Hello,

We make a 2U enclosure for data centres. It takes four half-width server sleds and gives each one 12 V, cooling air, network and management. We need a new two-socket blade server sled for it, about 40,000 a year, at a middle price. Integrators add the memory, drives, mezzanine cards, our cover and our air shroud, so deliver it without these and with the drive bays closed.

It must take two 120 W LGA2011-3 processors, which want 150 to 300 N from their coolers, and 24 DDR4 modules, 31.25 mm tall. It also needs connectors for two PCIe x8 mezzanine cards, a 10 Gb/s network port, two USB ports in front and a place for a storage controller's battery. Two 2.5-inch SAS drives, up to 15 mm high, are changed from the front while it runs. Our carriers need bays 78 mm wide.

The body is 210.9 mm wide and 40.3 mm high, in a passage 40.5 to 40.8 mm high. It measures 508.3 mm from its face to the rear guides. Nothing may stand more than 20 mm in front of the face. With the sled home, the front edge of the enclosure's right-hand wall lies 3.9 mm behind the face. A slot in that wall begins at 10.8 mm, and you may bear on both.

The midplane has two 72-contact blocks, four power blades and two 5 mm guide pins. Its contacts engage over the last 5 mm and need up to 350 N. The sled may arrive 1.5 mm off line. One technician swaps it from the front aisle without tools, with no more than 60 N of hand force. Fully fitted it should weigh at most 8 kg.

Each sled gets up to 50 A, and 25 l/s of air at 35 °C. Neither processor may throttle at full load. The sled must meet IEC 62368-1 and CISPR 32 class A.

Regards

---

## What the enclosure leaves open

Width, height and depth are fixed, so the work is in dividing them up. Three loads set the structure:

- **Seating:** 350 N at the midplane, from a hand that gives at most 60 N.
- **Processors:** 150 to 300 N on each lid.
- **Carrying:** 8 kg, or about 80 N, held at the ends.

I plan for 510 W with everything fitted. That is 510 / 12 = 42.5 A, and it warms 25 l/s of air by 510 / (1.2 × 1005 × 0.025) = 17 K.

## Room for 24 modules, two processors and two drives

| Choice | Alternative | Why it loses |
|---|---|---|
| Processors in line, six modules on each side of each | Processors side by side | Two 68.5 mm sinks leave 72 mm of the inside width, or eight modules at 8.8 mm pitch. Three rows of 142 mm sockets need 426 mm, and about 401 mm lies behind the bays |
| Drives side by side, above the board | Drives stacked in one half | Two 17.8 mm bays and their sheet fill almost the whole height, with no room for board, ports or air below |
| Lever with a claw | Plain pull handle | The hand would have to give the full 350 N |
| Zinc lever | Plastic lever | The grip reaches about 135 MPa, above the strength of PC-ABS |
| Different fins front and rear | Two identical dense sinks | The front sink would hold back air that the rear one needs |

In line, twelve columns of memory and one sink take 12 × 8.8 + 68.5 = 174 mm of the 208.9 mm inside the tray. The price is that the rear processor breathes the front one's exhaust.

The bays start 20.5 mm up, which leaves 18.5 mm between the tray's floor and the shelf for the board, the USB sockets and the chipset's sink. A module's top reaches 38.35 mm.

The board runs on under the bays, so the drive cage must come out for the board to go in. It comes down a slope, then slides back 5 mm over the USB sockets.

## Seating and releasing the connectors

The handle turns on a 4 mm pin at the right front corner. Open at 45 degrees, its claw lies inside the sled's width. Closing turns the claw out into the enclosure's slot, and it draws the sled the last 5.7 mm. The hand pushes at the latch, 108 mm from the pivot, and travels about 58 mm for those 5.7, or 10:1 on average. The ratio is lowest at the start of the last 5 mm, where the claw's sloping face gives about 8:1. The hand's own push adds to the claw's, which makes 8.8:1, so 350 N needs 40 N plus friction. A friction of 0.15 cuts the ratio to 7.9:1, and the sled, pressed sideways by 390 N, drags with 0.15 × (390 + 80) = 71 N. That makes (350 + 71) / 7.9 = 53 N and leaves 7 N for the pivot's friction, the handle's spring and the drag of gasket and ground clips, all still to be worked out. With the latch only 86 mm from the pivot, the ratio would be 6.5:1 and the hand would have to give 65 N.

Opening brings a square heel against the wall's front edge and moves the sled out by 6 to 7 mm, more than the contacts' 5 mm.

Arriving 1.5 mm off line can widen the gap beside the right wall from 0.25 to 1.75 mm, where the claw draws only 3.5 mm. It must reach further, at some cost in leverage, and the buyer must say how deep the slot is.

The grip is 7 × 4.5 mm, low enough to pass under the USB plugs. A 60 N push at the latch acts 82.5 mm from the bend: 60 × 82.5 / 36.8 = 135 MPa, where die-cast zinc yields at about 210 MPa. The hub is 10 mm high, and the claw grows out of its ring.

A sprung latch at the handle's tip hooks into the bezel. Pushing it aside lets a torsion spring throw the handle out.

The two guides reach 3 mm beyond the contacts, and their funnels gather 1.8 mm each way. Mates for both 72-contact blocks and the four blades are drawn; the buyer must confirm their places.

## Two sinks in one stream of air

Each sink has a 3 mm copper base and five stacks of 0.3 mm fins, 19 mm high. The two stacks in line with the screws are only 52 mm long, to leave room for them. The front sink has 38 fins, mostly at 2.1 mm pitch. The rear has 48 at 1.5 mm.

I allow each sink 7 l/s. The front one warms that air by 120 / (1.2 × 1005 × 0.007) = 14 K, so the rear one works from 49 °C. It therefore gets copper fins. Aluminium in front saves about 130 g.

Each screw carries a spring of 7.1 N/mm, compressed by 7.5 mm. Four give 214 N. The screws run down to shoulders, so the assembler can't change the load.

Inner walls beside the memory and a brace across the middle limit the air that goes round the modules.

## Letting air in and holding noise back

A perforated steel shield behind the bezel has 4.5 mm square holes at 6 mm pitch. Each drive blank carries a perforated spring strip that presses on the cage above and below. A 2 mm conductive gasket on the cage is squeezed by 25 to 40 % in the given passage, and a bronze clip on each side wall wipes the enclosure.

## Pieces and processes

At 40,000 a year, dies and moulds suit almost every piece.

| Pieces | Material | Process | What it asks of the shape |
|---|---|---|---|
| Tray, cage, shelf, inner walls, shield, brackets | Galvanised steel, 1.0 | Progressive dies | One thickness, 1 mm inside radius |
| Bezel, blanks, brace, card bracket, battery holder, button, touch points | PC-ABS V0 | Injection moulding | Even walls, draft, slides for the top vents |
| Retaining bar; light pipes | PC V0; PC | Injection moulding | Parted along the middle |
| Handle | Zinc | Die casting, reaming, paint | Draft, cored hub and arm |
| Release latch | Acetal | Injection moulding | Parted through the spring's peg |
| Sink bases | Copper | Blanking, grinding after soldering | Flat plate, plain holes |
| Sink fins | Aluminium in front, copper behind | Stamped, interlocked, soldered | Flanges top and bottom; aluminium nickel-plated |
| Network and chipset sinks | Aluminium 6063 | Extrusion, sawing; the network sink also milled and drilled | Constant section |
| Finger strips; ground clips | Stainless 301; phosphor bronze | Progressive dies | Overbend for springback |
| Springs | Spring steel | Coiling | Room at both ends |
| Insulator, gasket, sink film | PC, clad foam, PET | Steel-rule dies | Plain outlines |
| Boards | FR4 | Laminating, drilling, soldering | Clear rings under screws |

Sockets, load frames, connectors, guides, switch, screws, pins and standoffs are bought.

## Building it

1. Weld the inner walls and pivot bracket into the tray, and press in the standoffs.
2. Fit latch and springs to the handle, set it in its bracket, and press in the pivot and stop pins from below.
3. Add insulator, bumpers, ground clips, battery holder and touch points.
4. Lower in the populated board and screw it down. Fit the sinks, then the small cards and the mezzanine bracket.
5. Weld the cage, add the bezel with its button and light pipes, and slide the cage in with the handle open.
6. Fit the drive backplane, the brace and the blanks.

## Against the brief

| Target | Verdict |
|---|---|
| Body 210.9 × 40.3, depth 508.3 mm | Met; only the gasket, the ground clips and the handle's claw and heel stand out, to meet the enclosure |
| At most 20 mm in front of the face | Met with the handle shut: 17.5 mm, at the latch |
| Two processors, 24 modules, two mezzanine connectors, network, USB, battery place | Met in places and connectors; the fast signals on the boards are still to be laid out and tested |
| Bays 78 mm wide, drives 15 mm high | Met: 78 wide, 17.8 high, delivered closed by blanks |
| Drives changed while running | To be tested |
| 150 to 300 N on each processor | Met: 214 N |
| Hand force 60 N, no tools | Not shown on line: 53 N before pivot, spring, gasket and clips are added; to be summed, then tested. Missed 1.5 mm off line, where the claw draws only 3.5 of the contacts' 5 mm |
| Contact travel 5 mm | Missed off line: 3.5 in. Met if the gap beside the right wall stays under 0.7 mm: 5.7 in with a gap of 0.25, at least 6 out |
| 1.5 mm off line | Met at the guides: 1.8 mm; missed at the claw, which must reach further |
| 50 A | Met by the planned load, 42.5 A; the board's heating is to be tested |
| No throttling | To be tested; estimated lids 77 °C in front, 84 °C behind, given the full 25 l/s. Such processors allow about 85 °C, so the rear one needs a better sink or a larger share of that air |
| 8 kg fitted | To be tested; estimated 5 to 7 kg |
| IEC 62368-1, CISPR 32 | To be tested |
| Middle price | Not costed; pieces, tools and assembly must be priced |

These weak spots stay open:

- The openings in face and blanks come to about 920 mm², or 11 % of the face. The vents in the bezel's top help only if the enclosure's roof begins behind them, and the air's pressure loss at the front needs measuring. Through the 920 mm² alone, 25 l/s runs at 0.025 / 0.00092 = 27 m/s and loses at least 0.6 × 27² = 440 Pa. Bezel and blanks need larger openings, sized together with the shield to the pressure the buyer's fans can spare, also when drive carriers replace the blanks.
- The sled may run only with cover, shroud, and modules or dummies in every memory socket. Otherwise air bypasses the sinks and the rear processor throttles. The buyer must confirm that integrators will fit dummies.
- The handle's hub has a ring only 1.6 mm thick around its spring. Its stress must be worked out and the ring thickened to suit, before a load test.
- With the handle shut, the claw's sloping face reaches about 0.1 mm past the slot's edge, so the sled is pressed that much deeper. Unless the buyer's connectors allow it, that face must be cut back.
- The bracket and retaining bar hold one mezzanine card. The right-hand connector has no bar of its own and needs one, unless the buyer's card brings its own fixing.
- The acetal latch isn't V0, so the safety test must accept it as a small part, or it needs a V0 plastic.

To do next, as the model that follows has none of these changes:

1. Ask for the slot's depth and the passage's width, rework the handle and measure its force 1.5 mm off line.
2. Ask for the fans' pressure and the carriers' openings, and open up the front.
3. Settle the other open points above.

All three hold up its release.

design.py (build123d, millimetres) builds the pieces and their assembly, and ends with product, the parts list, where each made piece names the folder of its shop programs. Its other words: bodies: what moves as one, the first standing still; joins: how the copies of a body hold; joints: a tree, each at 0 in the pose drawn; after: joints that move first; holds_by: the pair that keeps a setting, or hand, or load; stops: copies that meet at the end of a range; followers: pushed along until they touch; springs: their two ends; order: each copy with the way it comes from, and how far; show: about six seconds of the product at work; comes_out: pulls right out; part_of: the larger machine; limbs: a latch, tab or flap that bends as part of its piece; yearly: how many are made in a year; spec: the ratings, loads, sizes and flows of such a product; tools: tool points with their payload. Part 1 of 2:

FILE: design.py
"""Half-width two-socket blade server sled. The origin lies under the middle of the bezel's face; y runs to the rear."""
from math import cos, radians, sin, tan

from build123d import *


# Tray
WIDTH, HEIGHT, DEPTH = 210.9, 40.3, 508.3
T, BEND_R = 1.0, 1.0                                  # sheet steel, inside radius
OUT = WIDTH / 2
IN = OUT - T
SIDES = (-1, 1)
TRAY_FRONT, TRAY_REAR = 2.5, 491
DIMPLES, DIMPLE = [(66, 25), (100, 20)], 4.5
PANELS, PANEL_SUNK = [(73, 87, 7, 19), (112, 250, 7, 26), *[(y - DIMPLE / 2, y + DIMPLE / 2, z - DIMPLE / 2, z + DIMPLE / 2) for y, z in DIMPLES]], 0.4
CAGE_SCREWS, CAGE_SCREW_Z = [(1, 78), (-1, 78), (-1, 42)], 27.5      # side, y
CSK_D, CSK_HOLE, CSK_CONE, COLLAR = 5, 3.2, 120, 1.1
STANDOFF_D, STANDOFF_H = 4.2, 4                       # self-clinching, flush with the outside
WALL_X, WALL_TOP, WALL_FOOT = 94, 40, 86              # inner walls
BRACE_GAP = (257, 278)
CLIP_Y, CLIP_Z, CLIP_W, CLIP_T = 16, 30.5, 5, 0.15    # grounding clips

# Drive cage: two bays for 2.5-inch drives (69.85 x 100.45 x 15) in carriers
BAY_X, BAY_W, BAY_Z, BAY_REAR = 56, 78, 20.5, 107
BAY_IN, BAY_OUT = BAY_X - BAY_W / 2, BAY_X + BAY_W / 2
CAGE_TOP, CAGE_REAR, FIELD_SUNK = 39.8, 87, 0.5
CAGE_SLIDE = 5                                        # the cage comes down a slope, then slides back this far over the USB sockets
FIELD = (-BAY_OUT, BAY_OUT, 19, 81.5)
LOCATORS, LOCATOR_D = [(s * (BAY_IN - T / 2), 23) for s in SIDES], 3.2      # the divider's tabs place the shelf for welding
BAY_TOP = CAGE_TOP - T - FIELD_SUNK
CATCH_Y, TOOTH_Y = 5.7, 10.5                          # the blanks' barbs, the bezel's teeth
BEZEL_SCREWS, BEZEL_SCREW_Z = (-81, 25.3), 13.7
BRACKET_SCREW, BRACKET_REAR = (100.3, 93.5), 113.5
BRACKET_RIBS, RIB_HOLE = [(-84, -9.6, 94, 106), (-7, 7, 92, 108), (9.6, 84, 94, 106)], (100, 3)
CARD_T = 1.6
BACKPLANE_Y = BRACKET_REAR - T
SAS_X, SAS_Z = [s * BAY_X - 4.8 for s in SIDES], 33.8 # SFF-8223: the plug lies 4.8 off the drive's middle; the drives lie base up
BACKPLANE_X, BACKPLANE_LOW, BACKPLANE_HIGH = 90, 27, 37.6      # the memory latches swing under it
BACKPLANE_SCREWS = [(x, 32.3) for x in (-85.5, -34.5, 77.5)]   # each receptacle lies between two
GASKET = (180, 8, 2)                                  # a slot 40.5 to 40.8 high squeezes it by 40 to 25%

# Bezel
BEZEL, FACE, SKIN = 15, 2, 1.4
VENT, VENT_PITCH = 3.8, 5.5
FACE_VENTS = [(-3.5, 33.8, 3), (-3.5, 28.3, 3), (-9, 22.8, 5), (-14.5, 15.3, 7),
              (-100, 4.6, 6), (-50, 4.6, 2), (-25.5, 4.6, 2), (2, 4.6, 3)]    # first x, z, count
TOP_VENTS = [(-82.5, 12), (-8.25, 4), (22, 12)]
RECESS, RECESS_Y = (31.5, 84.5, 2.4, 17), 11
USB_X, USB_Z = (45.5, 66), 9.7
BUTTON_X, BUTTON_Z, BUTTON_W, BUTTON_H, BUTTON_PROUD, SLEEVE_Y, FLANGE_Y = -62, 5.3, 10, 5.4, 0.9, 6, 7.2
SWITCH_Y, PLUNGER_Y, PLUNGER_Z, SWITCH_TRAVEL = 18, 16.3, 7.6, 1.3      # the switch makes after 0.5
BUTTON_STROKE, BUTTON_FREE = 1.2, 0.3                 # the shield stops the button 0.4 before the switch bottoms
BUTTON_SPRING = dict(wire=0.3, outer=3.4, active_coils=5, free_length=10.5, fitted_length=BEZEL - FLANGE_Y)
LAMP_X, LAMP_Y, LAMP_Z = (-39, 23), 19, 4.4
USB_WINDOW = (14.1, 6.7)                              # USB-A shells, 13.1 x 5.7
SHIELD_SPANS, SHIELD_HOLE, SHIELD_PITCH, SHIELD_ROW = [(-93, -19), (19, 79)], 4.5, 6, 7.25
CORNER_X, CORNER_Z = 86, 14.8                         # the room for the handle's hub

# Handle and latch
PIVOT, PIVOT_D, SWING = (97, 9), 4, 45
PIVOT_FIT, JAW_FIT, PIN_Z, PIN_L = 3.98, 4.05, 0.2, 16           # reamed for an ISO 2338 m6 pin: tight in the handle, running in the jaws
PIVOT_SCREW, JAW_Z, LEG_X, STOP_R, STOP_D = (32.5, 8.5), 13.6, -14, 12.3, 3
STOP_PIN = (PIVOT[0], PIVOT[1] + STOP_R)
GRIP_FRONT, GRIP_REAR, GRIP_TOP, HANDLE_Z, TIP_TOP = -25, -18, 5, 0.5, 9.8
CLAW_X, CLAW_Y, HEEL_Y = 11.3, 2, -5.3                # claw and heel straddle the enclosure's wall, from its front edge at y = 3.9 to its slot at 10.8
HUB_FOOT, HUB_Z, HUB_TOP = 2 * T + 0.1, 3.4, JAW_Z - 0.2
LATCH_AT, LATCH_PIN, LATCH_SWING, LATCH_Z, LATCH_TOP = (-106.5, -18), 2, 10, 1.9, 6.1
LATCH_X, LATCH_Y = PIVOT[0] + LATCH_AT[0], PIVOT[1] + LATCH_AT[1]
NOSE_LEAD, KEEPER_LEAD, KEEPER_PLAY = 1.3, 0.8, 0.6   # lead-ins up and down
COIL_R, COIL_WIRE, COIL_PITCH, COIL_TURNS, COIL_Z, COIL_LEGS, COIL_LEAN = 4.4, 1, 1.2, 4, 2.8, (21, 8), 4
LATCH_SPRING = dict(wire=0.35, outer=2.8, active_coils=4, free_length=5.4, fitted_length=3.9)
LATCH_SEAT = (-7, 5.5, 4)

# Drive blanks
BLANK_W, BLANK_H, BLANK_FRONT, BLANK_REAR, BLANK_PLAY, ARM, ARM_ROOT, ARM_GAP = 77.4, 16.6, -3, 34, 0.2, 1.8, 27, 2.7
BARB_Y, BARB, TAB_SWING = CATCH_Y + 0.4, 1.4, 5
BLANK_LOW, BLANK_HIGH, RAIL, ARM_SLOT, LIP = 1, BLANK_PLAY + BLANK_H, 2.2, 1.5, 1.8
RAILS = [(BLANK_PLAY, BLANK_PLAY + RAIL), (BLANK_HIGH - RAIL, BLANK_HIGH)]
FINGER_T, FINGER_W, FINGER_PITCH, FINGER_LAST, FINGER_BACK = 0.1, 6.6, 9.7, 33, BLANK_REAR + 1.05

# System board
BOARD_T, BOARD_X, BOARD_FRONT, BOARD_REAR = 2, 90, 16.5, 493
BOARD_TOP = STANDOFF_H + BOARD_T
EDGE_X, BOARD_CORNER, INSULATOR_T = 81, 1, 0.25
BOARD_SCREWS = [(-76, 25), (56, 36), (-EDGE_X, 105), (EDGE_X, 105), (-EDGE_X, 262.5), (0, 262.5), (EDGE_X, 262.5)]
RISER_POSTS, NET_POSTS = [(-EDGE_X, 441), (-EDGE_X, 486)], [(EDGE_X, 447), (EDGE_X, 486)]
WELLS = [(-26, 472), (13, 448)]
GUIDE_X, GUIDE_FOOT, GUIDE_PEG_Y, GUIDE_LEAD = (26, -44), 3, 489, 3      # the guides' funnels meet the midplane 3 before the contacts
GUIDE_SCREWS = [(x, 477) for x in GUIDE_X]
BOARD_HOLES = BOARD_SCREWS + RISER_POSTS + NET_POSTS + WELLS + GUIDE_SCREWS
DIMM_L, DIMM_FIRST, DIMM_PITCH, DIMM_Y = 142, 41, 8.8, (186.5, 338.5)
DIMMS = [(s * (DIMM_FIRST + k * DIMM_PITCH), y, k % 3) for y in DIMM_Y for s in SIDES for k in range(6)]
DIMM_TURN = dict(zip(DIMM_Y, (0, 180)))               # the rear processor and its memory are turned end for end
EJECTOR_Y, EJECTOR_Z, EJECTOR_SWING = -2, 4, 30       # a latch's pivot, from the socket's end
BUMPERS = [(s * 72, y) for y in DIMM_Y for s in SIDES]   # they take the push on a memory module
CPU_Y, SOCKET_H, CPU_H = (194.5, 328.5), 4.5, 4.5
FRAME_W, FRAME_L = 60, 86                             # load frame and backplate
FRAME_SCREWS = [(i * 9, j * 38) for i in SIDES for j in SIDES]
CHIPSET, CHIP_H = (-30, 70), 2.2
STACK = 8
CARD_Z = BOARD_TOP + STACK
FLEX_T, STIFFENER, FLEX_END = 0.2, 1, 132
FLEX_PLUG, RISER_PLUG, NET_PLUG = (0, 122), (-EDGE_X, 457), (48, 432)
MEZZANINES = [(-27, 421), (27, 421)]
MIDPLANE_SIGNAL, MIDPLANE_POWER, MIDPLANE_L, SIGNAL_PINS = (-29, -10), 10, 26, (8, 9)
MIDPLANE_Y = DEPTH - GUIDE_LEAD - MIDPLANE_L / 2

# Heat sinks
SINK_W, SINK_L, SINK_BASE, FIN_H, FIN_T = 68.5, 100, 3, 19, 0.3
SINK_Z = BOARD_TOP + SOCKET_H + CPU_H
SINK_SCREWS, SINK_HOLE, POST_H = [(i * 21, j * 35) for i in SIDES for j in SIDES], 5.4, 4
SINK_THREAD, CLIP_GROOVE = 3.5, -4.4                  # a loose screw rises 3.8, clear of its post, so the sink lies flat before it is loaded
EDGE_FINS = dict(length=SINK_L, count=6, pitch=1.5, flanged=False)
FIN_STACKS = {end: dict(middle=dict(length=SINK_L, count=middle, pitch=pitch, flanged=False), short=dict(length=52, count=short, pitch=pitch, flanged=True),
                        edge=EDGE_FINS) for end, pitch, middle, short in (("Front", 2.1, 14, 6), ("Rear", 1.5, 18, 9))}
SINK_SPRING = dict(wire=1.1, outer=8.5, active_coils=5, free_length=20.5, fitted_length=13)
FILM = (64, 40, 0.25)
NET_SINK, NET_SINK_L, CHIPSET_SINK_L = (55, 457.5), 63, 40
RIBS, RIB_T, RIB_PITCH, RIB_BASE, RIB_TOP = 18, 1, 2.4, 2, 7
RIBS_W = (RIBS - 1) * RIB_PITCH + RIB_T
PUSH_PINS, PUSH_HOLE, NOTCH_L, NOTCH_DEPTH, NOTCH_R = [(-16.7, 20.5), (16.7, 2.5)], 3.2, 9, 9.4, 2
NET_CHIP = [NET_SINK[k] + (PUSH_PINS[0][k] + PUSH_PINS[1][k]) / 2 for k in (0, 1)]      # midway between the push pins
NET_REST = (NET_SINK[0], NET_PLUG[1])                 # carries the sink's overhang when the plug is pressed home
PUSH_SPRING = dict(wire=0.5, outer=5, active_coils=4, free_length=9, fitted_length=6)

# Brace, rear bracket and the pieces on the right wall
BRACE_Y, BRACE_WALL, BRACE_TOP, BRACE_PEG = 257.4, 1.8, 39.8, (99, 19)
TONGUE_X, TONGUE_HOLE, BRACE_SEAT, BRACE_CLIP_L, BRACE_CATCH = 20.5, (36, 4.5), 3, 15, 35.6
DECK_Y, DECK_Z, LOW_DECK, HIGH_DECK, WALL = 463, 24, 28, 31, 1.6
HINGE_Y, HINGE_Z, NOSE_Y, BAR_W, BAR_R, BAR_PIN, HINGE_W = 491, 36, 416, 9, 3.5, 3, 16
BAR_HOLES, HOOK_SWING, WELL_FLOOR, SLEEVE_D = [-7 - 14.5 * k for k in range(5)], 6, 3, 5
BAR_PADS, BAR_LIP, GATE_FLAT = (-60.5, -43), 6, 3     # the flat keeps the gate's stub off the bracket
HOLDER_Y, HOLDER_SCREWS, HOLDER_Z, KEY_Y, KEY_Z = 167.5, (139, 169), 15, 153, 31
HOLDER_X, PROUD, WASHER_T = IN - PANEL_SUNK, STANDOFF_H - T, 0.5      # holder and grip lie round their standoffs, so the screws clamp steel
GRIP_AT, GRIP_L, GRIP_EAR = (97.8, 384), 46, 28
GRIP_SCREWS = [(GRIP_AT[0], GRIP_AT[1] + s * GRIP_EAR) for s in SIDES]
SUPPORT_Y, SUPPORT_L, SUPPORT_TOP, SUPPORT_SCREW = 438, 44, 35, (100.2, 454)


# ---- Sketch and feature helpers
PLANES = {"x": Plane.YZ, "y": Plane.XZ, "z": Plane.XY}
WAYS = {"x": Vector(1, 0, 0), "y": Vector(0, 1, 0), "z": Vector(0, 0, 1)}


def poly(*points, r=0):
    face = Face(Wire.make_polygon(points))
    return face.fillet_2d(r, face.vertices()) if r else face


def rect(u0, u1, v0, v1, r=0):
    return poly((u0, v0), (u1, v0), (u1, v1), (u0, v1), r=r)


def tile(u, v, w, h, r=0):
    return rect(u - w / 2, u + w / 2, v - h / 2, v + h / 2, r)


def disc(u, v, d):
    return Pos(u, v) * Face(Wire.make_circle(d / 2))


def turned(u, v, angle):
    a = radians(angle)
    return u * cos(a) - v * sin(a), u * sin(a) + v * cos(a)


def pad(axis, outlines, start, end, taper=0, mode=Mode.ADD):
    """Sketches outlines square to an axis and extrudes them from start to end, drawing in by the taper."""
    origin, way = WAYS[axis] * start, WAYS[axis] * (1 if end > start else -1)
    with BuildSketch(Plane(origin, PLANES[axis].x_dir, PLANES[axis].z_dir)) as sketch:
        add(outlines)
    solids = extrude(sketch.sketch, abs(end - start), dir=way, mode=Mode.PRIVATE).solids()
    if taper:
        solids = [s.draft([f for f in s.faces() if abs(f.normal_at().dot(way)) < 0.5], Plane(origin, z_dir=way), taper) for s in solids]
    add(solids, mode=mode)


def cut(axis, outlines, start, end, taper=0):
    pad(axis, outlines, start, end, taper, Mode.SUBTRACT)


def strip(axis, path, start, end, t=T, r=BEND_R):
    """Bent sheet: its middle line, extruded."""
    with BuildSketch() as section:
        with BuildLine():
            FilletPolyline(*path, radius=r + t / 2)
        trace(line_width=t)
    pad(axis, section.faces(), start, end)


def emboss(axis, field, face, h):
    """Raises a field by h from the sheet's face; the other face follows."""
    u0, u1, v0, v1 = field
    foot, back = rect(u0 - abs(h), u1 + abs(h), v0 - abs(h), v1 + abs(h), 2 + abs(h)), face - T * h / abs(h)
    pad(axis, foot, face, face + h, 45)
    cut(axis, foot, back, back + h, 45)


def collar(axis, u, v, face, way):
    """An extruded collar, tapped M3."""
    pad(axis, disc(u, v, 3 + T), face, face + way * COLLAR)
    cut(axis, disc(u, v, 3), face - way * T, face + way * COLLAR)


def countersink(axis, u, v, face, way):
    cut(axis, disc(u, v, CSK_HOLE), face, face + way * T)
    cut(axis, disc(u, v, CSK_D), face, face + way * (CSK_D - CSK_HOLE) / 2 / tan(radians(CSK_CONE / 2)), CSK_CONE / 2)


def tee(u, v, stem, length, bar):
    """A T, hanging from its top edge at v."""
    return [rect(u - stem / 2, u + stem / 2, v - length, v), rect(u - bar / 2, u + bar / 2, v - stem, v)]


# ---- Sheet metal
def stop_window(room=0):
    """What the stop pin sweeps, about the pivot; its front left corner ends the swing."""
    (x, y), r = turned(0, STOP_R, SWING), STOP_D / 2 + room
    return rect(x - r, r + 0.7, y - r, STOP_R + r + 0.4, r)


def make_tray():
    mid = OUT - T / 2
    with BuildPart() as p:
        strip("y", [(-mid, HEIGHT), (-mid, T / 2), (mid, T / 2), (mid, HEIGHT)], TRAY_FRONT, TRAY_REAR)
        for s in SIDES:
            wall = s * (IN - 2.2), s * OUT
            cut("x", [rect(0, BEZEL, 0, HEIGHT), tile(BEZEL, CLIP_Z, 2 * (CLIP_Y - BEZEL), CLIP_W + 1),
                      tile(CLIP_Y + 11.5, CLIP_Z, 1.4, CLIP_W + 2)], *wall)
            cut("x", [poly((BRACE_GAP[0], HEIGHT), (BRACE_GAP[0] + 2, 37.8), (BRACE_GAP[1] - 2, 37.8), (BRACE_GAP[1], HEIGHT)),
                      tile(sum(BRACE_GAP) / 2, BRACE_CATCH - 1.3, BRACE_CLIP_L + 3, 2.6)], *wall)
            end = poly((460, HEIGHT), (460, 0), (TRAY_REAR, 0), (TRAY_REAR, 32), (473, HEIGHT))
            end = end.fillet_2d(12, [v for v in end.vertices() if v.X > 470 and v.Y > 30])
            cut("x", rect(460, TRAY_REAR, 0, HEIGHT).cut(end), *wall)
            cut("x", [tile(42 + 4.5 * i, 5.5 + 4.5 * j, 3, 2.9) for i in range(5) for j in range(3)], s * IN, s * OUT)
            for field in PANELS:
                emboss("x", field, s * IN, -s * PANEL_SUNK)
        strip("z", [(-mid, TRAY_REAR - 1), (-mid, TRAY_REAR + 3), (-mid + 6, TRAY_REAR + 3)], 12, 22)    # keying tab
        cut("x", rect(0, 24.5, 0, CORNER_Z), IN - 2.2, OUT)                                              # window for the claw
        cut("x", tee(KEY_Y, KEY_Z + 3, 2, 5, 7) + [disc(y, HOLDER_Z, STANDOFF_D) for y in HOLDER_SCREWS], IN - 1, OUT)
        cut("z", [disc(x, y, STANDOFF_D) for x, y in BOARD_HOLES + GRIP_SCREWS] + [disc(*PIVOT, PIVOT_D + 0.6), Pos(*PIVOT) * stop_window(0.5)], 0, T)
        for s, y in CAGE_SCREWS:
            countersink("x", y, CAGE_SCREW_Z, s * OUT, -s)
        countersink("x", *PIVOT_SCREW, OUT, -1)
    return p.part


def make_inner_wall(length, top=WALL_TOP, notches=(), notch=(0, 0), screw_y=None):
    """A Z section that keeps the air in the memory banks. Drawn for the right side, from y = 0."""
    web = WALL_X + T / 2
    with BuildPart() as p:
        strip("y", [(WALL_FOOT, 1.5 * T), (web, 1.5 * T), (web, top - T / 2), (IN, top - T / 2)], 0, length)
        for y in notches:
            cut("z", rect(WALL_X, WALL_X + notch[1], y - notch[0] / 2, y + notch[0] / 2), top - 3.5, top)
        if screw_y:
            collar("z", SUPPORT_SCREW[0], screw_y, top - T, -1)
    return p.part


def make_left_front_wall():
    return make_inner_wall(134, notches=(49.5, 79.5), notch=(15, 6.5))


def make_left_rear_wall():
    return make_inner_wall(127, notches=(69.5,), notch=(11, 3.2))


def make_right_wall():
    return make_inner_wall(64)


def make_card_support():
    return make_inner_wall(SUPPORT_L, SUPPORT_TOP, screw_y=SUPPORT_SCREW[1] - SUPPORT_Y)


def make_pivot_bracket(hole=JAW_FIT):
    """Two jaws that carry the handle's pivot; the stop pin ends the swing in the corner of their windows. About the pivot."""
    web, left, low, high = IN - PIVOT[0] - T / 2, LEG_X + 2, 1.5 * T, JAW_Z + T / 2
    jaw = poly((-7.3, -8), (8, -8), (8, 14), (web - 2.7, 14), (web - 2.7, 17), (left, 17), (left, 4.2), (-7.3, 4.2))
    jaw = jaw.fillet_2d(7.9, [v for v in jaw.vertices() if v.X > 7 and v.Y < 0])
    with BuildPart() as p:
        strip("y", [(left, low), (web, low), (web, high), (LEG_X, high), (LEG_X, low), (LEG_X - 11, low)], 17, 30)
        pad("z", jaw, T, 2 * T)
        pad("z", jaw, JAW_Z, JAW_Z + T)
        cut("z", [disc(0, 0, hole), stop_window()], 0, CORNER_Z)
        collar("x", PIVOT_SCREW[0] - PIVOT[1], PIVOT_SCREW[1], web - T / 2, -1)
    return p.part


def make_cage_top():
    side, top = IN - T / 2, CAGE_TOP - T / 2
    r = DIMPLE / 2 + 0.75
    notch = Pos(*DIMPLES[0]) * poly((-r, -5), (CAGE_SLIDE + r + 6, -5), (CAGE_SLIDE + r, 1), (CAGE_SLIDE + r, r), (-r, r))      # the way of the tray's dimple
    with BuildPart() as p:
        strip("y", [(-side, 21), (-side, top), (side, top), (side, 21)], BEZEL, CAGE_REAR)
        for s in SIDES:
            cut("x", [rect(BEZEL, 25, 20, CAGE_TOP), rect(25, 35, 20, CLIP_Z + 4), notch], s * (IN - 3.2), s * IN)
        cut("z", [tile(x, CAGE_REAR, w, 4) for x, w in ((-83, 9), (-7, 4), (7, 4), (83, 9))], CAGE_TOP - T, CAGE_TOP)
        emboss("z", FIELD, CAGE_TOP - T, -FIELD_SUNK)
        cut("z", [disc(x, y, LOCATOR_D) for x, y in LOCATORS], BAY_TOP, CAGE_TOP)
        for s, y in CAGE_SCREWS:
            collar("x", y, CAGE_SCREW_Z, s * (IN - T), -s)
    return p.part

def bay_wall_front(x0, x1):
    """The front of a bay's wall: a tooth that snaps into the bezel's top, and the window for a blank's barb."""
    seat = HEIGHT - SKIN - 0.1
    pad("x", poly((TRAY_FRONT, BAY_TOP), (4.5, seat), (8.5, seat + 0.8), (TOOTH_Y, seat + 0.8), (TOOTH_Y, seat), (BEZEL - 0.5, seat), (BEZEL - 0.5, BAY_TOP)), x0, x1)
    cut("x", rect(CATCH_Y, CATCH_Y + 7, BAY_Z + 4, BAY_Z + 13), x0, x1)

def make_bay_shelf():
    """Floor and outer walls of both bays."""
    wall, top, floor = BAY_OUT + T / 2, CAGE_TOP - 1.5 * T, BAY_Z - T / 2
    with BuildPart() as p:
        strip("y", [(-104, top), (-wall, top), (-wall, floor), (wall, floor), (wall, top), (104, top)], TRAY_FRONT, BAY_REAR)
        for s in SIDES:
            cut("z", rect(s * 102.4, s * OUT, 0, CAGE_REAR + 1), BAY_Z, HEIGHT)
            cut("x", rect(0, BEZEL + 1.5, BAY_TOP - 2.5, HEIGHT), s * BAY_OUT, s * OUT)
            pad("x", rect(TRAY_FRONT, BEZEL - 0.5, BAY_TOP - 3, BAY_TOP), s * BAY_OUT, s * (BAY_OUT + T))
            bay_wall_front(s * BAY_OUT, s * (BAY_OUT + T))
            collar("z", s * BRACKET_SCREW[0], BRACKET_SCREW[1], top - T / 2, -1)
        cut("z", rect(T - BAY_IN, BAY_IN - T, 0, BEZEL + T + 0.3), BAY_Z - T, BAY_Z)
    return p.part


def make_bay_divider():
    """The inner walls of both bays, and the duct behind the middle vents."""
    wall, floor = BAY_IN - T / 2, BAY_Z + T / 2
    with BuildPart() as p:
        strip("y", [(-wall, BAY_TOP), (-wall, floor), (wall, floor), (wall, BAY_TOP)], TRAY_FRONT, BAY_REAR)
        cut("y", rect(-BAY_IN, BAY_IN, BAY_Z, BAY_Z + T + BEND_R), 0, BEZEL + 2.5)
        for s, (x, y) in zip(SIDES, LOCATORS):
            bay_wall_front(s * (BAY_IN - T), s * BAY_IN)
            pad("x", rect(y - 1.4, y + 1.4, BAY_TOP, BAY_TOP + 0.9), x - T / 2, x + T / 2)
    return p.part


def make_front_shield():
    """Perforated wall behind the bezel, from the shelf to the tray's floor. It carries the bezel's screws and stops the button."""
    web, bend, low, high, link = BEZEL + T / 2, T + BEND_R, 1.5 * T, BAY_Z - 1.5 * T, JAW_Z + T + 0.6
    foot, head, top, leg = T + bend, BAY_Z - T - bend, CAGE_TOP - T - 0.3, PIVOT[0] + LEG_X
    ears = [rect(s * (BAY_OUT + T + 0.3), s * x, link, z) for s in SIDES for x, z in ((IN - 0.25, CLIP_Z - 3.2), (IN - 1.5, top))]
    ports = ([tile(x, USB_Z, *USB_WINDOW) for x in USB_X] + [tile(x, BOARD_TOP + 2.4, VENT, VENT) for x in LAMP_X]
             + [disc(x, BEZEL_SCREW_Z, 3.4) for x in BEZEL_SCREWS] + [disc(BUTTON_X, PLUNGER_Z, 2.8)])
    vents = [tile(SHIELD_PITCH * (i + 0.5), SHIELD_ROW + SHIELD_PITCH * j, SHIELD_HOLE, SHIELD_HOLE) for j in range(5) for i in (range(-17, 13) if j < 2 else range(-2, 2))]
    vents = [v for v in vents if all(v.distance_to(f) > 1.5 * T for f in ports + [tile(BUTTON_X, BUTTON_Z, BUTTON_W, BUTTON_H)])]
    with BuildPart() as p:
        pad("y", [rect(0.25 - IN, leg - 2.5, foot, head), rect(leg - 2.5, IN - 0.25, link, head + 1.7), tile(0, (head + top) / 2, 2 * (BAY_IN - T - 0.3), top - head), *ears],
            BEZEL, BEZEL + T)
        for x0, x1 in SHIELD_SPANS:
            strip("x", [(BEZEL + 5, low), (web, low), (web, high), (BEZEL + 12, high)], x0, x1)
        strip("z", [(leg - 4, web), (leg, web), (leg, PIVOT[1] + 16.7)], foot, link - 2.2)                # closes the side of the handle's room
        cut("y", ports + vents + [rect(PIVOT[0] - 2.5, PIVOT[0] + 2.5, 0, PIN_Z + PIN_L + 0.7)], BEZEL, BEZEL + T)
    return p.part


def make_backplane_bracket():
    """Its two flanges back the drive receptacles; the foot of its middle tab keeps the cable's plug in."""
    top, rear, bend = CAGE_TOP - T / 2, BRACKET_REAR - T / 2, BRACKET_REAR - 3.2
    foot = CARD_Z + FLEX_T + STIFFENER + 0.3 + T / 2
    with BuildPart() as p:
        pad("z", [rect(-104.2, 104.2, CAGE_REAR + 0.5, bend), rect(-27, -10, bend, BRACKET_REAR), rect(10, 27, bend, BRACKET_REAR),
                  rect(-24, -14, bend, 122), rect(14, 27, bend, 122)], CAGE_TOP - T, CAGE_TOP)
        strip("x", [(bend, top), (rear + T, top), (rear + T, foot), (FLEX_PLUG[1] + 4, foot)], -8, 8)
        for field in BRACKET_RIBS:
            emboss("z", field, CAGE_TOP, HEIGHT - CAGE_TOP)
        cut("z", [disc(0, *RIB_HOLE), disc(0, FLEX_PLUG[1] - 1, 3)], foot - T, HEIGHT)
        for s, plug in zip(SIDES, SAS_X):
            strip("x", [(bend, top), (rear, top), (rear, BACKPLANE_LOW + 1)], s * 28.5, s * BACKPLANE_X)
            cut("y", rect(plug - 19, plug + 3, BACKPLANE_LOW, SAS_Z + 1.2), BACKPLANE_Y, BRACKET_REAR)    # clear of the live vias
            countersink("z", s * BRACKET_SCREW[0], BRACKET_SCREW[1], CAGE_TOP, -1)
        for x, z in BACKPLANE_SCREWS:
            collar("y", x, z, BRACKET_REAR, 1)
    return p.part


def make_ground_clip():
    """Grips the wall's front edge; its bow wipes the enclosure."""
    leg = (T + CLIP_T) / 2
    with BuildPart() as p:
        strip("z", [(0.1 - leg, 8), (-leg, -0.4), (leg, -0.4), (leg + 0.9, 5.5), (leg - 0.1, 10.5)], -CLIP_W / 2, CLIP_W / 2, CLIP_T, 0.3)
    return p.part


def make_finger_strip():
    """Closes the bay behind a blank: a perforated back, and fingers that press on the cage's top and on the shelf. In the blank's frame."""
    middle, spine = (BLANK_LOW + BLANK_HIGH) / 2, (BLANK_HIGH - BLANK_LOW) / 2 - 0.15
    half = [(FINGER_BACK, spine), (28, spine), (21, middle + 0.15), (0.5, spine + 0.4)]
    first, side = FINGER_LAST - FINGER_W - 6 * FINGER_PITCH, BAY_W / 2 - 1.5
    with BuildPart() as p:
        strip("x", [(y, middle + s * z) for s in SIDES for y, z in half[::s]], -side, side, FINGER_T, 1)
        for ends in ((-side, first), (FINGER_LAST, side)):
            cut("x", [rect(0, FINGER_BACK + 1, middle + s * (spine - 1.3), middle + s * BLANK_H) for s in SIDES], *ends)
        cut("z", [rect(first + FINGER_W + k * FINGER_PITCH, first + (k + 1) * FINGER_PITCH, 0, 29) for k in range(6)]
            + [rect(first, first + FINGER_W, 0, 14)], -1, 20)                                            # the short pair of fingers
        cut("y", [tile(5 * (i - 6.5), middle + 4.2 * j, VENT, 3.1) for i in range(14) for j in (-1, 0, 1)], BLANK_REAR, BLANK_REAR + 2)
    return p.part


def make_sink_base():
    with BuildPart() as p:
        pad("z", tile(0, 0, SINK_W, SINK_L, 1.5), 0, SINK_BASE)
        cut("z", [disc(x, y, SINK_HOLE) for x, y in SINK_SCREWS], 0, SINK_BASE)
    return p.part


def stack_width(length, count, pitch, flanged):
    return count * pitch if flanged else (count - 1) * pitch + FIN_T


def make_fins(length, count, pitch, flanged):
    """Zipper fins, flanged top and bottom, stacked along z."""
    with BuildPart() as p:
        pad("z", rect(-length / 2, length / 2, 0, FIN_H), 0, stack_width(length, count, pitch, flanged))
        cut("x", [rect(FIN_T, FIN_H - FIN_T, k * pitch + FIN_T, (k + 1) * pitch) for k in range(count)], -length / 2, length / 2)
    return p.part


def make_ribbed_sink(length, pins=()):
    """The extruded sink of network chip and chipset."""
    with BuildPart() as p:
        pad("y", [rect(-RIBS_W / 2, RIBS_W / 2, 0, RIB_BASE)] + [tile((k - (RIBS - 1) / 2) * RIB_PITCH, RIB_TOP / 2, RIB_T, RIB_TOP) for k in range(RIBS)],
            -length / 2, length / 2)
        for x, y in pins:
            cut("z", tile(RIBS_W / 2 * x / abs(x), y, 2 * NOTCH_DEPTH, NOTCH_L, NOTCH_R), RIB_BASE, RIB_TOP)
            cut("z", disc(x, y, PUSH_HOLE), 0, RIB_BASE)
    return p.part


# ---- Die-cut sheet
def make_insulator():
    """PC film under the system board."""
    with BuildPart() as p:
        pad("z", rect(-84, 84, BEZEL + 6, TRAY_REAR - 1), 0, INSULATOR_T)
        cut("z", [rect(x - 4 * x / abs(x), 85 * x / abs(x), y - 4, y + 4.5) if abs(x) > 75 else disc(x, y, 8) for x, y in BOARD_HOLES], 0, INSULATOR_T)
        cut("z", [disc(x, y, 12) for x, y in BUMPERS] + [rect(70.5, 85, BEZEL, 41)], 0, INSULATOR_T)
    return p.part


def make_sheet(w, l, t):
    with BuildPart() as p:
        pad("z", tile(0, 0, w, l, 0.5), 0, t)
    return p.part


# ---- Mouldings and the die casting
def make_bezel_hollow():
    with BuildPart() as p:
        pad("y", rect(SKIN - OUT, OUT - SKIN, -5, HEIGHT - SKIN), BEZEL, FACE, 0.5)
    return p.part


def make_bezel():
    x0, x1, z0, z1 = RECESS
    keeper = rect(LATCH_X - 6, LATCH_X, LATCH_Z - KEEPER_PLAY, LATCH_TOP + KEEPER_PLAY)
    with BuildPart() as p:
        pad("y", rect(-OUT, OUT, 0, HEIGHT, 0.5), BEZEL, 0, 0.5)
        add(make_bezel_hollow(), mode=Mode.SUBTRACT)
        pad("y", rect(x0 - SKIN, x1 + SKIN, T + 0.3, z1 + SKIN), FACE, RECESS_Y + SKIN, 0.5)                 # USB recess
        cut("y", rect(*RECESS), 0, RECESS_Y, 0.5)
        cut("y", [tile(x, USB_Z, *USB_WINDOW) for x in USB_X] + [tile(78, 11, VENT, VENT)]
            + [tile(x, 4.1, 9, 1.8) for x in (44.5, 57, 69.5)], RECESS_Y, RECESS_Y + SKIN)
        pad("y", rect(CORNER_X + 1.2, OUT - 1, CORNER_Z - 1, CORNER_Z + SKIN + 0.2), FACE, BEZEL, 0.5)      # roof over the handle's hub
        cut("y", rect(CORNER_X, OUT + 1, -1, CORNER_Z + 0.1), 0, BEZEL, 0.5)
        cut("y", tile(PIVOT[0], CORNER_Z + 1, PIVOT_D + 1.6, 4), BEZEL, PIVOT[1] - 3, 0.5)                # slot for the pivot pin's end
        pad("y", rect(-50, x0 - 1, 8.4, 9.5), FACE, 8, 0.5)                                              # ribs behind the latch's keeper
        pad("y", rect(LATCH_X + 2.2, x0 - 1, 1.3, 2.5), FACE, RECESS_Y, 0.5)
        pad("y", rect(LATCH_X - 18, LATCH_X + 14, 0.2, 1.3), FACE, TRAY_FRONT)                           # a push on the handle goes into the tray's edge
        pad("y", rect(-50, -18, 18, BAY_Z - T - 0.15), FACE, 6, 0.5)                                     # lip under the shelf keeps the teeth home
        pad("y", tile(BUTTON_X, BUTTON_Z + 0.1, BUTTON_W + 3, BUTTON_H + 2.7), FACE, SLEEVE_Y, 0.5)
        cut("y", tile(BUTTON_X, BUTTON_Z, BUTTON_W + 0.5, BUTTON_H + 0.5), 0, SLEEVE_Y, 0.5)
        pad("y", [disc(x, BEZEL_SCREW_Z, 6) for x in BEZEL_SCREWS], FACE, BEZEL, 0.5)
        cut("y", [disc(x, BEZEL_SCREW_Z, 2.4) for x in BEZEL_SCREWS], BEZEL, FACE - 0.4, 0.5)
        cut("y", [rect(s * BAY_IN, s * BAY_OUT, BAY_Z, HEIGHT - SKIN - 0.12) for s in SIDES], 0, FACE)
        cut("y", [tile(x + k * VENT_PITCH, z, VENT, VENT) for x, z, n in FACE_VENTS for k in range(n)], 0, FACE)
        cut("y", [disc(x, LAMP_Z, 2) for x in LAMP_X] + [keeper], 0, FACE)
        cut("y", offset(keeper, KEEPER_LEAD, kind=Kind.INTERSECTION, mode=Mode.PRIVATE), 0, KEEPER_LEAD, 45)
        cut("y", [rect(-OUT, x0, 9.6, 10.4), rect(-55, -54.2, 0, 10)], 0, 0.5)                         # seams
        cut("z", [tile(x + k * VENT_PITCH, y, VENT, VENT) for x, n in TOP_VENTS for k in range(n) for y in (4.6, 4.6 + VENT_PITCH)]
            + [f for s in SIDES for x in (BAY_IN - T / 2, BAY_OUT + T / 2) for f in tee(s * x, TOOTH_Y + 0.35, 1.7, 6.7, 4)], HEIGHT - 2, HEIGHT)
    return p.part


def make_arm_gap():
    """Frees the blank's arm from the body, and from the rails above and below it."""
    half, low, high = BLANK_W / 2, RAILS[0][1], RAILS[1][0]
    gap = rect(-half - 2, ARM + ARM_GAP - half, low, high).cut(rect(-half - 2, ARM - half, low + ARM_SLOT, high - ARM_SLOT))
    with BuildPart() as p:
        pad("y", gap, BLANK_FRONT, ARM_ROOT, 0.5)
    return p.part


def make_blank():
    """Closes a bay. The arm on its left carries the barb; lips on both sides stop it. About the bay's floor at the bezel's face."""
    half, low, high, parting = BLANK_W / 2, BLANK_LOW, BLANK_HIGH, BARB_Y
    body = ARM + ARM_GAP - half
    section = rect(-half, half, BLANK_PLAY, high).cut(rect(body, half - 3, 0, low))                      # the lower fingers lie between two runners
    with BuildPart() as p:
        pad("y", section, parting, BLANK_REAR, 0.5)
        pad("y", section, parting, BLANK_FRONT, 0.5)
        cut("y", [rect(body - 1, -25, -1, high + 1), *[rect(-half, body, z0 - 1, z1 + 1) for z0, z1 in RAILS]], BLANK_FRONT, BLANK_FRONT + 1.5)
        pad("y", [rect(-half - LIP, 0.5 - half, z0 + 0.3, z1 - 0.3) for z0, z1 in RAILS], 0, BLANK_FRONT + 1.5)
        pad("y", rect(half - 0.5, half + LIP, 1.5, high - 1.3), BLANK_FRONT + 0.5, 0)
        add(make_arm_gap(), mode=Mode.SUBTRACT)
        cut("y", rect(body + WALL, half - WALL, low + WALL, high - WALL), BLANK_REAR, parting, 0.5)      # hollow
        cut("y", rect(-half + WALL, body + WALL + 1, low + WALL + 0.3, high - WALL - 0.3), BLANK_REAR, ARM_ROOT + 2, 0.5)
        cut("y", rect(-22, 21.5, low + 1.9, high - 1.9), parting, BLANK_FRONT + WALL, 0.5)
        cut("y", [rect(body + WALL, -24, 3, 14.5), rect(23.5, half - 1.8, 3.2, 13.8, 1.5)], BLANK_FRONT, parting - WALL, 1)   # finger pockets
        cut("y", [rect(a, b, 4.5, 13.3) for a, b in ((-16, -7), (-5, 0.5), (2.5, 8), (10, 17))], BLANK_FRONT, 0)
        pad("z", poly((0.5 - half, parting), (-half - BARB, parting), (-half - BARB, parting + 0.5), (0.5 - half, parting + 6)), 7, 10)
    return p.part


def make_button():
    """Its stem works the switch through the shield, on which the two posts land."""
    half = BUTTON_W / 2 + 1.5
    with BuildPart() as p:
        pad("y", tile(0, 0, BUTTON_W, BUTTON_H), SLEEVE_Y, -BUTTON_PROUD, 0.5)
        pad("y", rect(-half, half, -BUTTON_H / 2, 4.2), SLEEVE_Y, FLANGE_Y)
        pad("y", disc(0, PLUNGER_Z - BUTTON_Z, 2.2), FLANGE_Y, PLUNGER_Y - BUTTON_FREE, 0.5)
        pad("y", [rect(s * (half - 2.2), s * (half - 0.6), -1.5, 3) for s in SIDES], FLANGE_Y, BEZEL - BUTTON_STROKE, 0.5)
        cut("y", tile(0, 0, BUTTON_W - 3, BUTTON_H - 3), FLANGE_Y, 0.5, 0.5)
    return p.part


def make_light_pipe():
    """Its slanted end lies over a lamp and mirrors the light forward to the bezel."""
    low, high = BOARD_TOP + 1.3 - LAMP_Z, BOARD_TOP + 3.5 - LAMP_Z
    with BuildPart() as p:
        pad("x", poly((FACE, -1.3), (7, -1.3), (12, low), (LAMP_Y + 1.1, low), (LAMP_Y + 1.1, low + 0.3), (LAMP_Y - 0.8, high), (11.3, high), (6.3, 1.3), (FACE, 1.3)), -1.3, 1.3)
        pad("y", disc(0, 0, 1.9), 0, FACE)
    return p.part


def make_latch_room():
    """Its walls are the latch's two stops and the seat of its spring."""
    outline = poly((-7.1, 10), (-7.1, 1.5), (-10, 1.5), (-10, -9), (1.6, -9), (1.6, -3.2), (4.5, -1.5), (4.5, 1.5), (-0.15, 4.2), (-0.15, 10))
    with BuildPart() as p:
        pad("z", Pos(*LATCH_AT) * outline, HANDLE_Z, LATCH_TOP + 0.2, 2)
    return p.part


def make_handle():
    """About its pivot. In the enclosure's slot the claw draws the sled 5.7 home, at 10:1; the heel levers it 7 out; the tail carries the stop pin."""
    face, (lx, ly) = -PIVOT[1], LATCH_AT
    knee, elbow, shoulder, heel = (-18, GRIP_FRONT), (-24, GRIP_REAR), (-10, face), (8.2, face)
    tip = [(lx - 8.5, face), (lx - 8.5, ly - 1), (lx + 6, GRIP_FRONT)]
    slopes = [Plane((*knee, GRIP_TOP), z_dir=(0, GRIP_TOP - HUB_TOP, face - GRIP_FRONT)),
              Plane(Face(Wire.make_polygon([(*elbow, GRIP_TOP), (*knee, GRIP_TOP), (*shoulder, HUB_TOP)])))]
    with BuildPart() as arm:
        pad("z", poly(elbow, knee, heel, shoulder), HANDLE_Z, HUB_TOP, 1)
        for slope in slopes:
            split(bisect_by=slope, keep=Keep.BOTTOM)
    with BuildPart() as core:
        pad("z", poly((-20.5, -18.2), (-17.6, -22.3), (2.5, -10), (2, -8.2), (-7.6, -8.2), (-9, -11), r=0.8), HANDLE_Z, HUB_TOP - 3, 2)
        for slope in slopes:
            split(bisect_by=slope.offset(-2), keep=Keep.BOTTOM)
    with BuildPart() as p:
        pad("z", poly(*tip, knee, heel, shoulder, elbow, (lx + 9.5, GRIP_REAR), (lx + 3, face)), HANDLE_Z, TIP_TOP, 1)
        cut("y", poly((lx + 3, TIP_TOP), (lx + 9.5, GRIP_TOP), (10, GRIP_TOP), (10, TIP_TOP)), GRIP_FRONT, face)
        add(arm.part)
        pad("z", poly((-9.6, face - 0.4), (7, face - 0.4), (CLAW_X, HEEL_Y - 1.6), (CLAW_X, HEEL_Y), (5, HEEL_Y), (0, 0), (-9, 0)), HUB_Z, HUB_TOP, 1)
        pad("z", disc(0, 0, 15.6), HUB_Z, HUB_TOP, 1)
        pad("z", poly((5, CLAW_Y - 0.8), (CLAW_X, CLAW_Y), (CLAW_X, CLAW_Y + 2.8), (3.5, 6)), HUB_Z, HUB_TOP, 1)
        pad("z", disc(0, STOP_R, 7) + rect(-3.5, 3.5, 5, STOP_R), HUB_Z, HUB_TOP, 1)
        cut("z", [rect(0.5, 12, -20, 0), rect(-12, 12, face - 0.6, 0)], 0, HUB_Z)
        add(core.part, mode=Mode.SUBTRACT)
        cut("z", disc(0, 0, 12.4), HUB_Z, 11, 2)                                                        # room for the spring
        cut("z", rect(-11, -2, -COIL_R - COIL_WIRE / 2 - 0.15, -2.2), HUB_Z, 9, 2)
        pad("z", disc(0, 0, 7.2), 11, HUB_FOOT, 1)
        cut("z", [disc(0, 0, PIVOT_FIT), disc(0, STOP_R, STOP_D)], 0, HUB_TOP)
        add(make_latch_room(), mode=Mode.SUBTRACT)
        cut("z", disc(lx, ly, LATCH_PIN), 0, TIP_TOP)
    return p.part

def make_latch():
    """About its pin; the thumb pushes it to the right. The barb lies behind the pin, so that a pull on the handle doesn't turn it."""
    catch, middle, back = FACE + 0.3 - LATCH_Y, (LATCH_Z + LATCH_TOP) / 2, LATCH_SEAT[0] + LATCH_SPRING["fitted_length"]
    outline = [disc(0, 0, 5.6), poly((back, 0), (-0.3, 0), (-0.3, catch), (1.3, catch), (1.3, catch + 0.6), (-1.2, catch + 4), (-2.5, catch + 4), (back, catch))]
    thumb = poly((back, 0), (-6.5, -6), (-5.5, -8.5), turned(1.45, -8.4, -LATCH_SWING), turned(1.45, 0, -LATCH_SWING), (-0.3, 0))
    with BuildPart() as p:
        for end in (LATCH_Z, LATCH_TOP):
            pad("z", outline, middle, end)
            pad("z", thumb, middle, end)
            cut("x", poly((catch + 1, end), (catch + 4, end), (catch + 4, end + NOSE_LEAD * (1 if end < middle else -1))), back, 2)
        pad("z", poly((-6.5, -6), (-5.5, -8.5), (-1.5, -8.5), (-1.5, -6.6)), LATCH_TOP, LATCH_TOP + 1.2)
        pad("x", disc(*LATCH_SEAT[1:], 1.8), back, back - 1.3)                                           # peg for the spring
        cut("z", disc(0, 0, LATCH_PIN + 0.35), 0, TIP_TOP)                                               # clears the pin's raised grooves
    return p.part

def make_handle_spring():
    """Left-hand torsion spring."""
    height = COIL_PITCH * (COIL_TURNS + (90 - COIL_LEAN) / 360)
    with BuildPart() as p:
        with BuildLine() as path:
            coil = Helix(COIL_PITCH, height, COIL_R, lefthand=True)
            leg = Line(coil @ 0 + (0, COIL_LEGS[0], 0), coil @ 0)
            Line(coil @ 1, coil @ 1 + Vector(*turned(-COIL_LEGS[1], 0, COIL_LEAN)))
        with BuildSketch(Plane(leg @ 0, z_dir=leg % 0)):
            Circle(COIL_WIRE / 2)
        sweep(path=path.wire())
    return p.part


def make_brace():
    """Bridges the sled between the memory banks. Its front face is y = 0."""
    top, under = BRACE_TOP, BRACE_TOP - 2.2
    with BuildPart() as p:
        pad("y", [rect(-35, 35, under, top)] + [f for s in SIDES for f in (rect(s * 34.5, s * 95, 25.5, top - 0.6), rect(s * 93, s * 104, T, top - 0.6))], 0, BRACE_WALL)
        pad("y", rect(-35, 35, under, top), BRACE_WALL, 44, 0.5)
        cut("z", rect(-36, 36, 20, 45).cut(*[Pos(s * TONGUE_X, 0) * poly((-7, 0), (7, 0), (6.3, 43.5), (-6.3, 43.5), r=2) for s in SIDES]), 30, HEIGHT)
        cut("z", [disc(s * TONGUE_X, *TONGUE_HOLE) for s in SIDES], 30, HEIGHT)
        for s in SIDES:
            pad("y", rect(s * 34.5, s * 95, under - 0.2, top - 0.6), BRACE_WALL, 13, 0.5)
            pad("y", rect(s * WALL_X, s * (WALL_X + 1.9), T, top - 0.6), BRACE_WALL, BRACE_GAP[1] - BRACE_Y - 0.4, 0.5)
            pad("y", tile(s * BRACE_PEG[0], BRACE_PEG[1], 4.4, 6.2), BRACE_WALL, BRACE_SEAT)
            pad("y", tile(s * BRACE_PEG[0], BRACE_PEG[1], 3.2, 5), BRACE_SEAT, 10, 0.5)
            cut("y", [tile(s * (DIMM_FIRST + (k + 0.5) * DIMM_PITCH), 31, 2.5, 2.5) for k in range(5)], 0, BRACE_WALL)
    return p.part


def make_brace_clip():
    """Bonded on the brace's oblong peg; its barb snaps into the wall's slot. About the peg."""
    wall, barb = IN - BRACE_PEG[0] - 0.15, BRACE_CATCH - 0.4 - BRACE_PEG[1]
    outline = poly((-2.8, -4), (wall, -4), (wall, barb - 2), (wall + 1, barb - 0.4), (wall + 1, barb), (wall, barb), (wall, barb + 3.9),
                   (-1.5, barb + 3.9), (-1.5, barb + 2.3), (wall - 1.5, barb + 2.3), (wall - 1.5, -2), (3, -2), (3, 4), (-2.8, 4))
    with BuildPart() as p:
        for s in SIDES:
            pad("y", outline, 0, s * BRACE_CLIP_L / 2, 0.5)
            cut("y", tile(0, 0, 3.4, 5.2), s * BRACE_CLIP_L / 2, 0, 0.5)
    return p.part


def make_card_bracket():
    """The deck that carries a mezzanine card, on two wells. About the step between its two levels."""
    nose, hinge = NOSE_Y - DECK_Y, HINGE_Y - DECK_Y
    low = [rect(-41, 22, -29, 5), rect(-6, 6, nose, 0), rect(0, 31, 12, 34)]
    with BuildPart() as p:
        pad("z", low, DECK_Z, LOW_DECK, 1)
        pad("z", rect(-41, 16, 0, 36), DECK_Z, HIGH_DECK, 1)
        cut("z", [rect(-41 + WALL, 22 - WALL, WALL - 29, 5 - WALL), rect(WALL - 6, 6 - WALL, nose + WALL, 0), rect(0, 31 - WALL, 12 + WALL, 34 - WALL)],
            DECK_Z, LOW_DECK - WALL, 1)
        cut("z", rect(WALL - 41, 16 - WALL, WALL, 36 - WALL), DECK_Z, HIGH_DECK - WALL, 1)
        pad("z", rect(31 - WALL, 31, 12, 34), DECK_Z, 17, 1)
        pad("z", [tile(s * 6.4, 18, 1.2, 34) for s in SIDES], HIGH_DECK - WALL, DECK_Z, 0.5)                      # ribs under the hinge
        pad("z", tile(0, nose + 6, 9.2, WALL), LOW_DECK - WALL, BOARD_TOP + 0.4, 0.5)                             # the nose's foot
        for (x, y), top in zip(WELLS, (HIGH_DECK, LOW_DECK)):
            pad("z", disc(x, y - DECK_Y, 11), top - 0.5, BOARD_TOP, 1)
            cut("z", disc(x, y - DECK_Y, 11 - 2 * WALL), top, BOARD_TOP + WELL_FLOOR, 1)
            cut("z", disc(x, y - DECK_Y, SLEEVE_D), 0, top)
        pad("z", [disc(x, hinge + 3.5, 3.4) for x in (-36, 11)], HIGH_DECK, 40, 3)                                # pins that locate the card
        pad("z", [rect(s * (BAR_W / 2 + 0.25), s * HINGE_W / 2, hinge - 7, hinge + 6.5) for s in SIDES] + [rect(-6, 6, hinge + BAR_R, hinge + 6.5)], HIGH_DECK, 40, 0.5)
        cut("x", disc(hinge, HINGE_Z, BAR_PIN), -HINGE_W / 2, HINGE_W / 2)
    return p.part


def make_retaining_bar():
    """About its hinge. The foot rests on the bracket's nose, two pads lie on the card, and the hook snaps under the nose; lifting its lip frees it."""
    nose, under, deck, card = NOSE_Y - HINGE_Y - 0.2, DECK_Z - HINGE_Z - 0.3, LOW_DECK - HINGE_Z, HIGH_DECK + CARD_T + 0.05 - HINGE_Z
    front = nose - 1.5
    outline = poly((0, BAR_R), (front + 2.5, BAR_R), (front, 1), (front, under - 0.6), (front - BAR_LIP, under - 0.6), (front - BAR_LIP, under - 2.2),
                   (nose - 0.4, under - 2.2), (nose + 1.1, under - 0.4), (nose + 1.1, under),
                   (nose, under), (nose, 0.5), (nose + 5, 0.5), (nose + 5, deck), (nose + 7, deck), (nose + 7, 0.5), (0, -3.3))
    with BuildPart() as p:
        for s in SIDES:
            pad("x", [outline, disc(0, 0, 2 * BAR_R - 0.1).cut(rect(GATE_FLAT, BAR_R, -BAR_R, BAR_R)), *[rect(y - 1, y + 1, card, 1) for y in BAR_PADS]], 0, s * BAR_W / 2, 0.5)
        cut("x", disc(0, 0, BAR_PIN + 0.25), -BAR_W, BAR_W)
        cut("z", [disc(0, y, 3) for y in BAR_HOLES], -BAR_R, BAR_R)
    return p.part


def make_battery_holder():
    """Empty cradle for a storage controller's battery, keyed to the wall. Its back is x = 0."""
    with BuildPart() as p:
        pad("x", [rect(-33, 22.5, 9, 22), rect(-22.5, 22.5, 9, 38.5)], -2, 0)
        frame = rect(-22.5, 22.5, 9, 38.5).cut(rect(WALL - 22.5, 22.5 - WALL, 9 + WALL, 38.5 - WALL), rect(-12, 12, 30, 40))
        pad("x", frame, -2, -10.5, 1)
        pad("x", tee(KEY_Y - HOLDER_Y, KEY_Z + 2.8, 1.6, 4.6, 6.6), 0, OUT - HOLDER_X - 0.2, 0.5)
        pad("x", [disc(y - HOLDER_Y, HOLDER_Z, 7.6) for y in HOLDER_SCREWS], -2, -PROUD)
        cut("x", [disc(y - HOLDER_Y, HOLDER_Z, STANDOFF_D + 0.3) for y in HOLDER_SCREWS], -PROUD, 0)
    return p.part


def make_lifting_grip():
    """Ribbed touch point on the floor beside the right wall. Its foot is z = 0."""
    top = 38
    with BuildPart() as p:
        pad("z", tile(0, 0, 11, 2 * GRIP_EAR + 9, 2), 0, PROUD)
        pad("z", tile(0, 0, 11, GRIP_L, 2), PROUD, top, 1)
        cut("z", tile(0, 0, 11 - 2 * WALL, GRIP_L - 2 * WALL, 1), 0, top - WALL, 1)
        pad("z", [tile(0, -12 + 3 * k, 8, 1.2) for k in range(9)], top, top + 0.6)
        cut("z", [disc(0, s * GRIP_EAR, STANDOFF_D + 0.3) for s in SIDES], 0, PROUD)
    return p.part


def make_card_clip():
    """Cap on the card support; about its screw."""
    with BuildPart() as p:
        pad("z", rect(-4, 4, -4.5, 20), 0, 2)
        pad("z", rect(-4, 4, 5, 20), 2, 5.2, 1)
        cut("z", rect(WALL - 4, 4 - WALL, 5 + WALL, 20 - WALL), 0, 5.2 - WALL, 1)
        cut("z", disc(0, 0, 3.4), 0, 2)
    return p.part


# ---- Circuit boards, bare
def make_board(outline, holes, t=CARD_T):
    with BuildPart() as p:
        pad("z", poly(*outline, r=BOARD_CORNER), 0, t)
        cut("z", [disc(*hole) for hole in holes], 0, t)
    return p.part


SYSTEM_BOARD = ([(-BOARD_X, BOARD_FRONT), (81, BOARD_FRONT), (81, 42), (BOARD_X, 42), (BOARD_X, BOARD_REAR), (-BOARD_X, BOARD_REAR)],
                [(x, y, 3.4) for x, y in BOARD_HOLES] + [(x, cpu + y, 4.6) for cpu in CPU_Y for x, y in FRAME_SCREWS]
                + [(x, GUIDE_PEG_Y, 3) for x in GUIDE_X])
NETWORK_CARD = ([(32, 424), (92, 424), (92, 502), (32, 502)],
                [(x, y, 3.4) for x, y in NET_POSTS] + [(NET_SINK[0] + x, NET_SINK[1] + y, PUSH_HOLE) for x, y in PUSH_PINS])
RISER_CARD = ([(-89, 436), (-73, 436), (-73, 492), (-89, 492)], [(x, y, 3.4) for x, y in RISER_POSTS])
BACKPLANE = ([(-BACKPLANE_X, BACKPLANE_LOW), (BACKPLANE_X, BACKPLANE_LOW), (BACKPLANE_X, BACKPLANE_HIGH), (-BACKPLANE_X, BACKPLANE_HIGH)],
             [(x, z, 3.4) for x, z in BACKPLANE_SCREWS])


# ---- Bought parts
def make_block(w, l, h, slot=None):
    """A chip or connector; slot: width, length and depth of its mouth."""
    with BuildPart() as p:
        pad("z", tile(0, 0, w, l), 0, h)
        if slot:
            cut("z", tile(0, 0, *slot[:2]), h - slot[2], h)
    return p.part
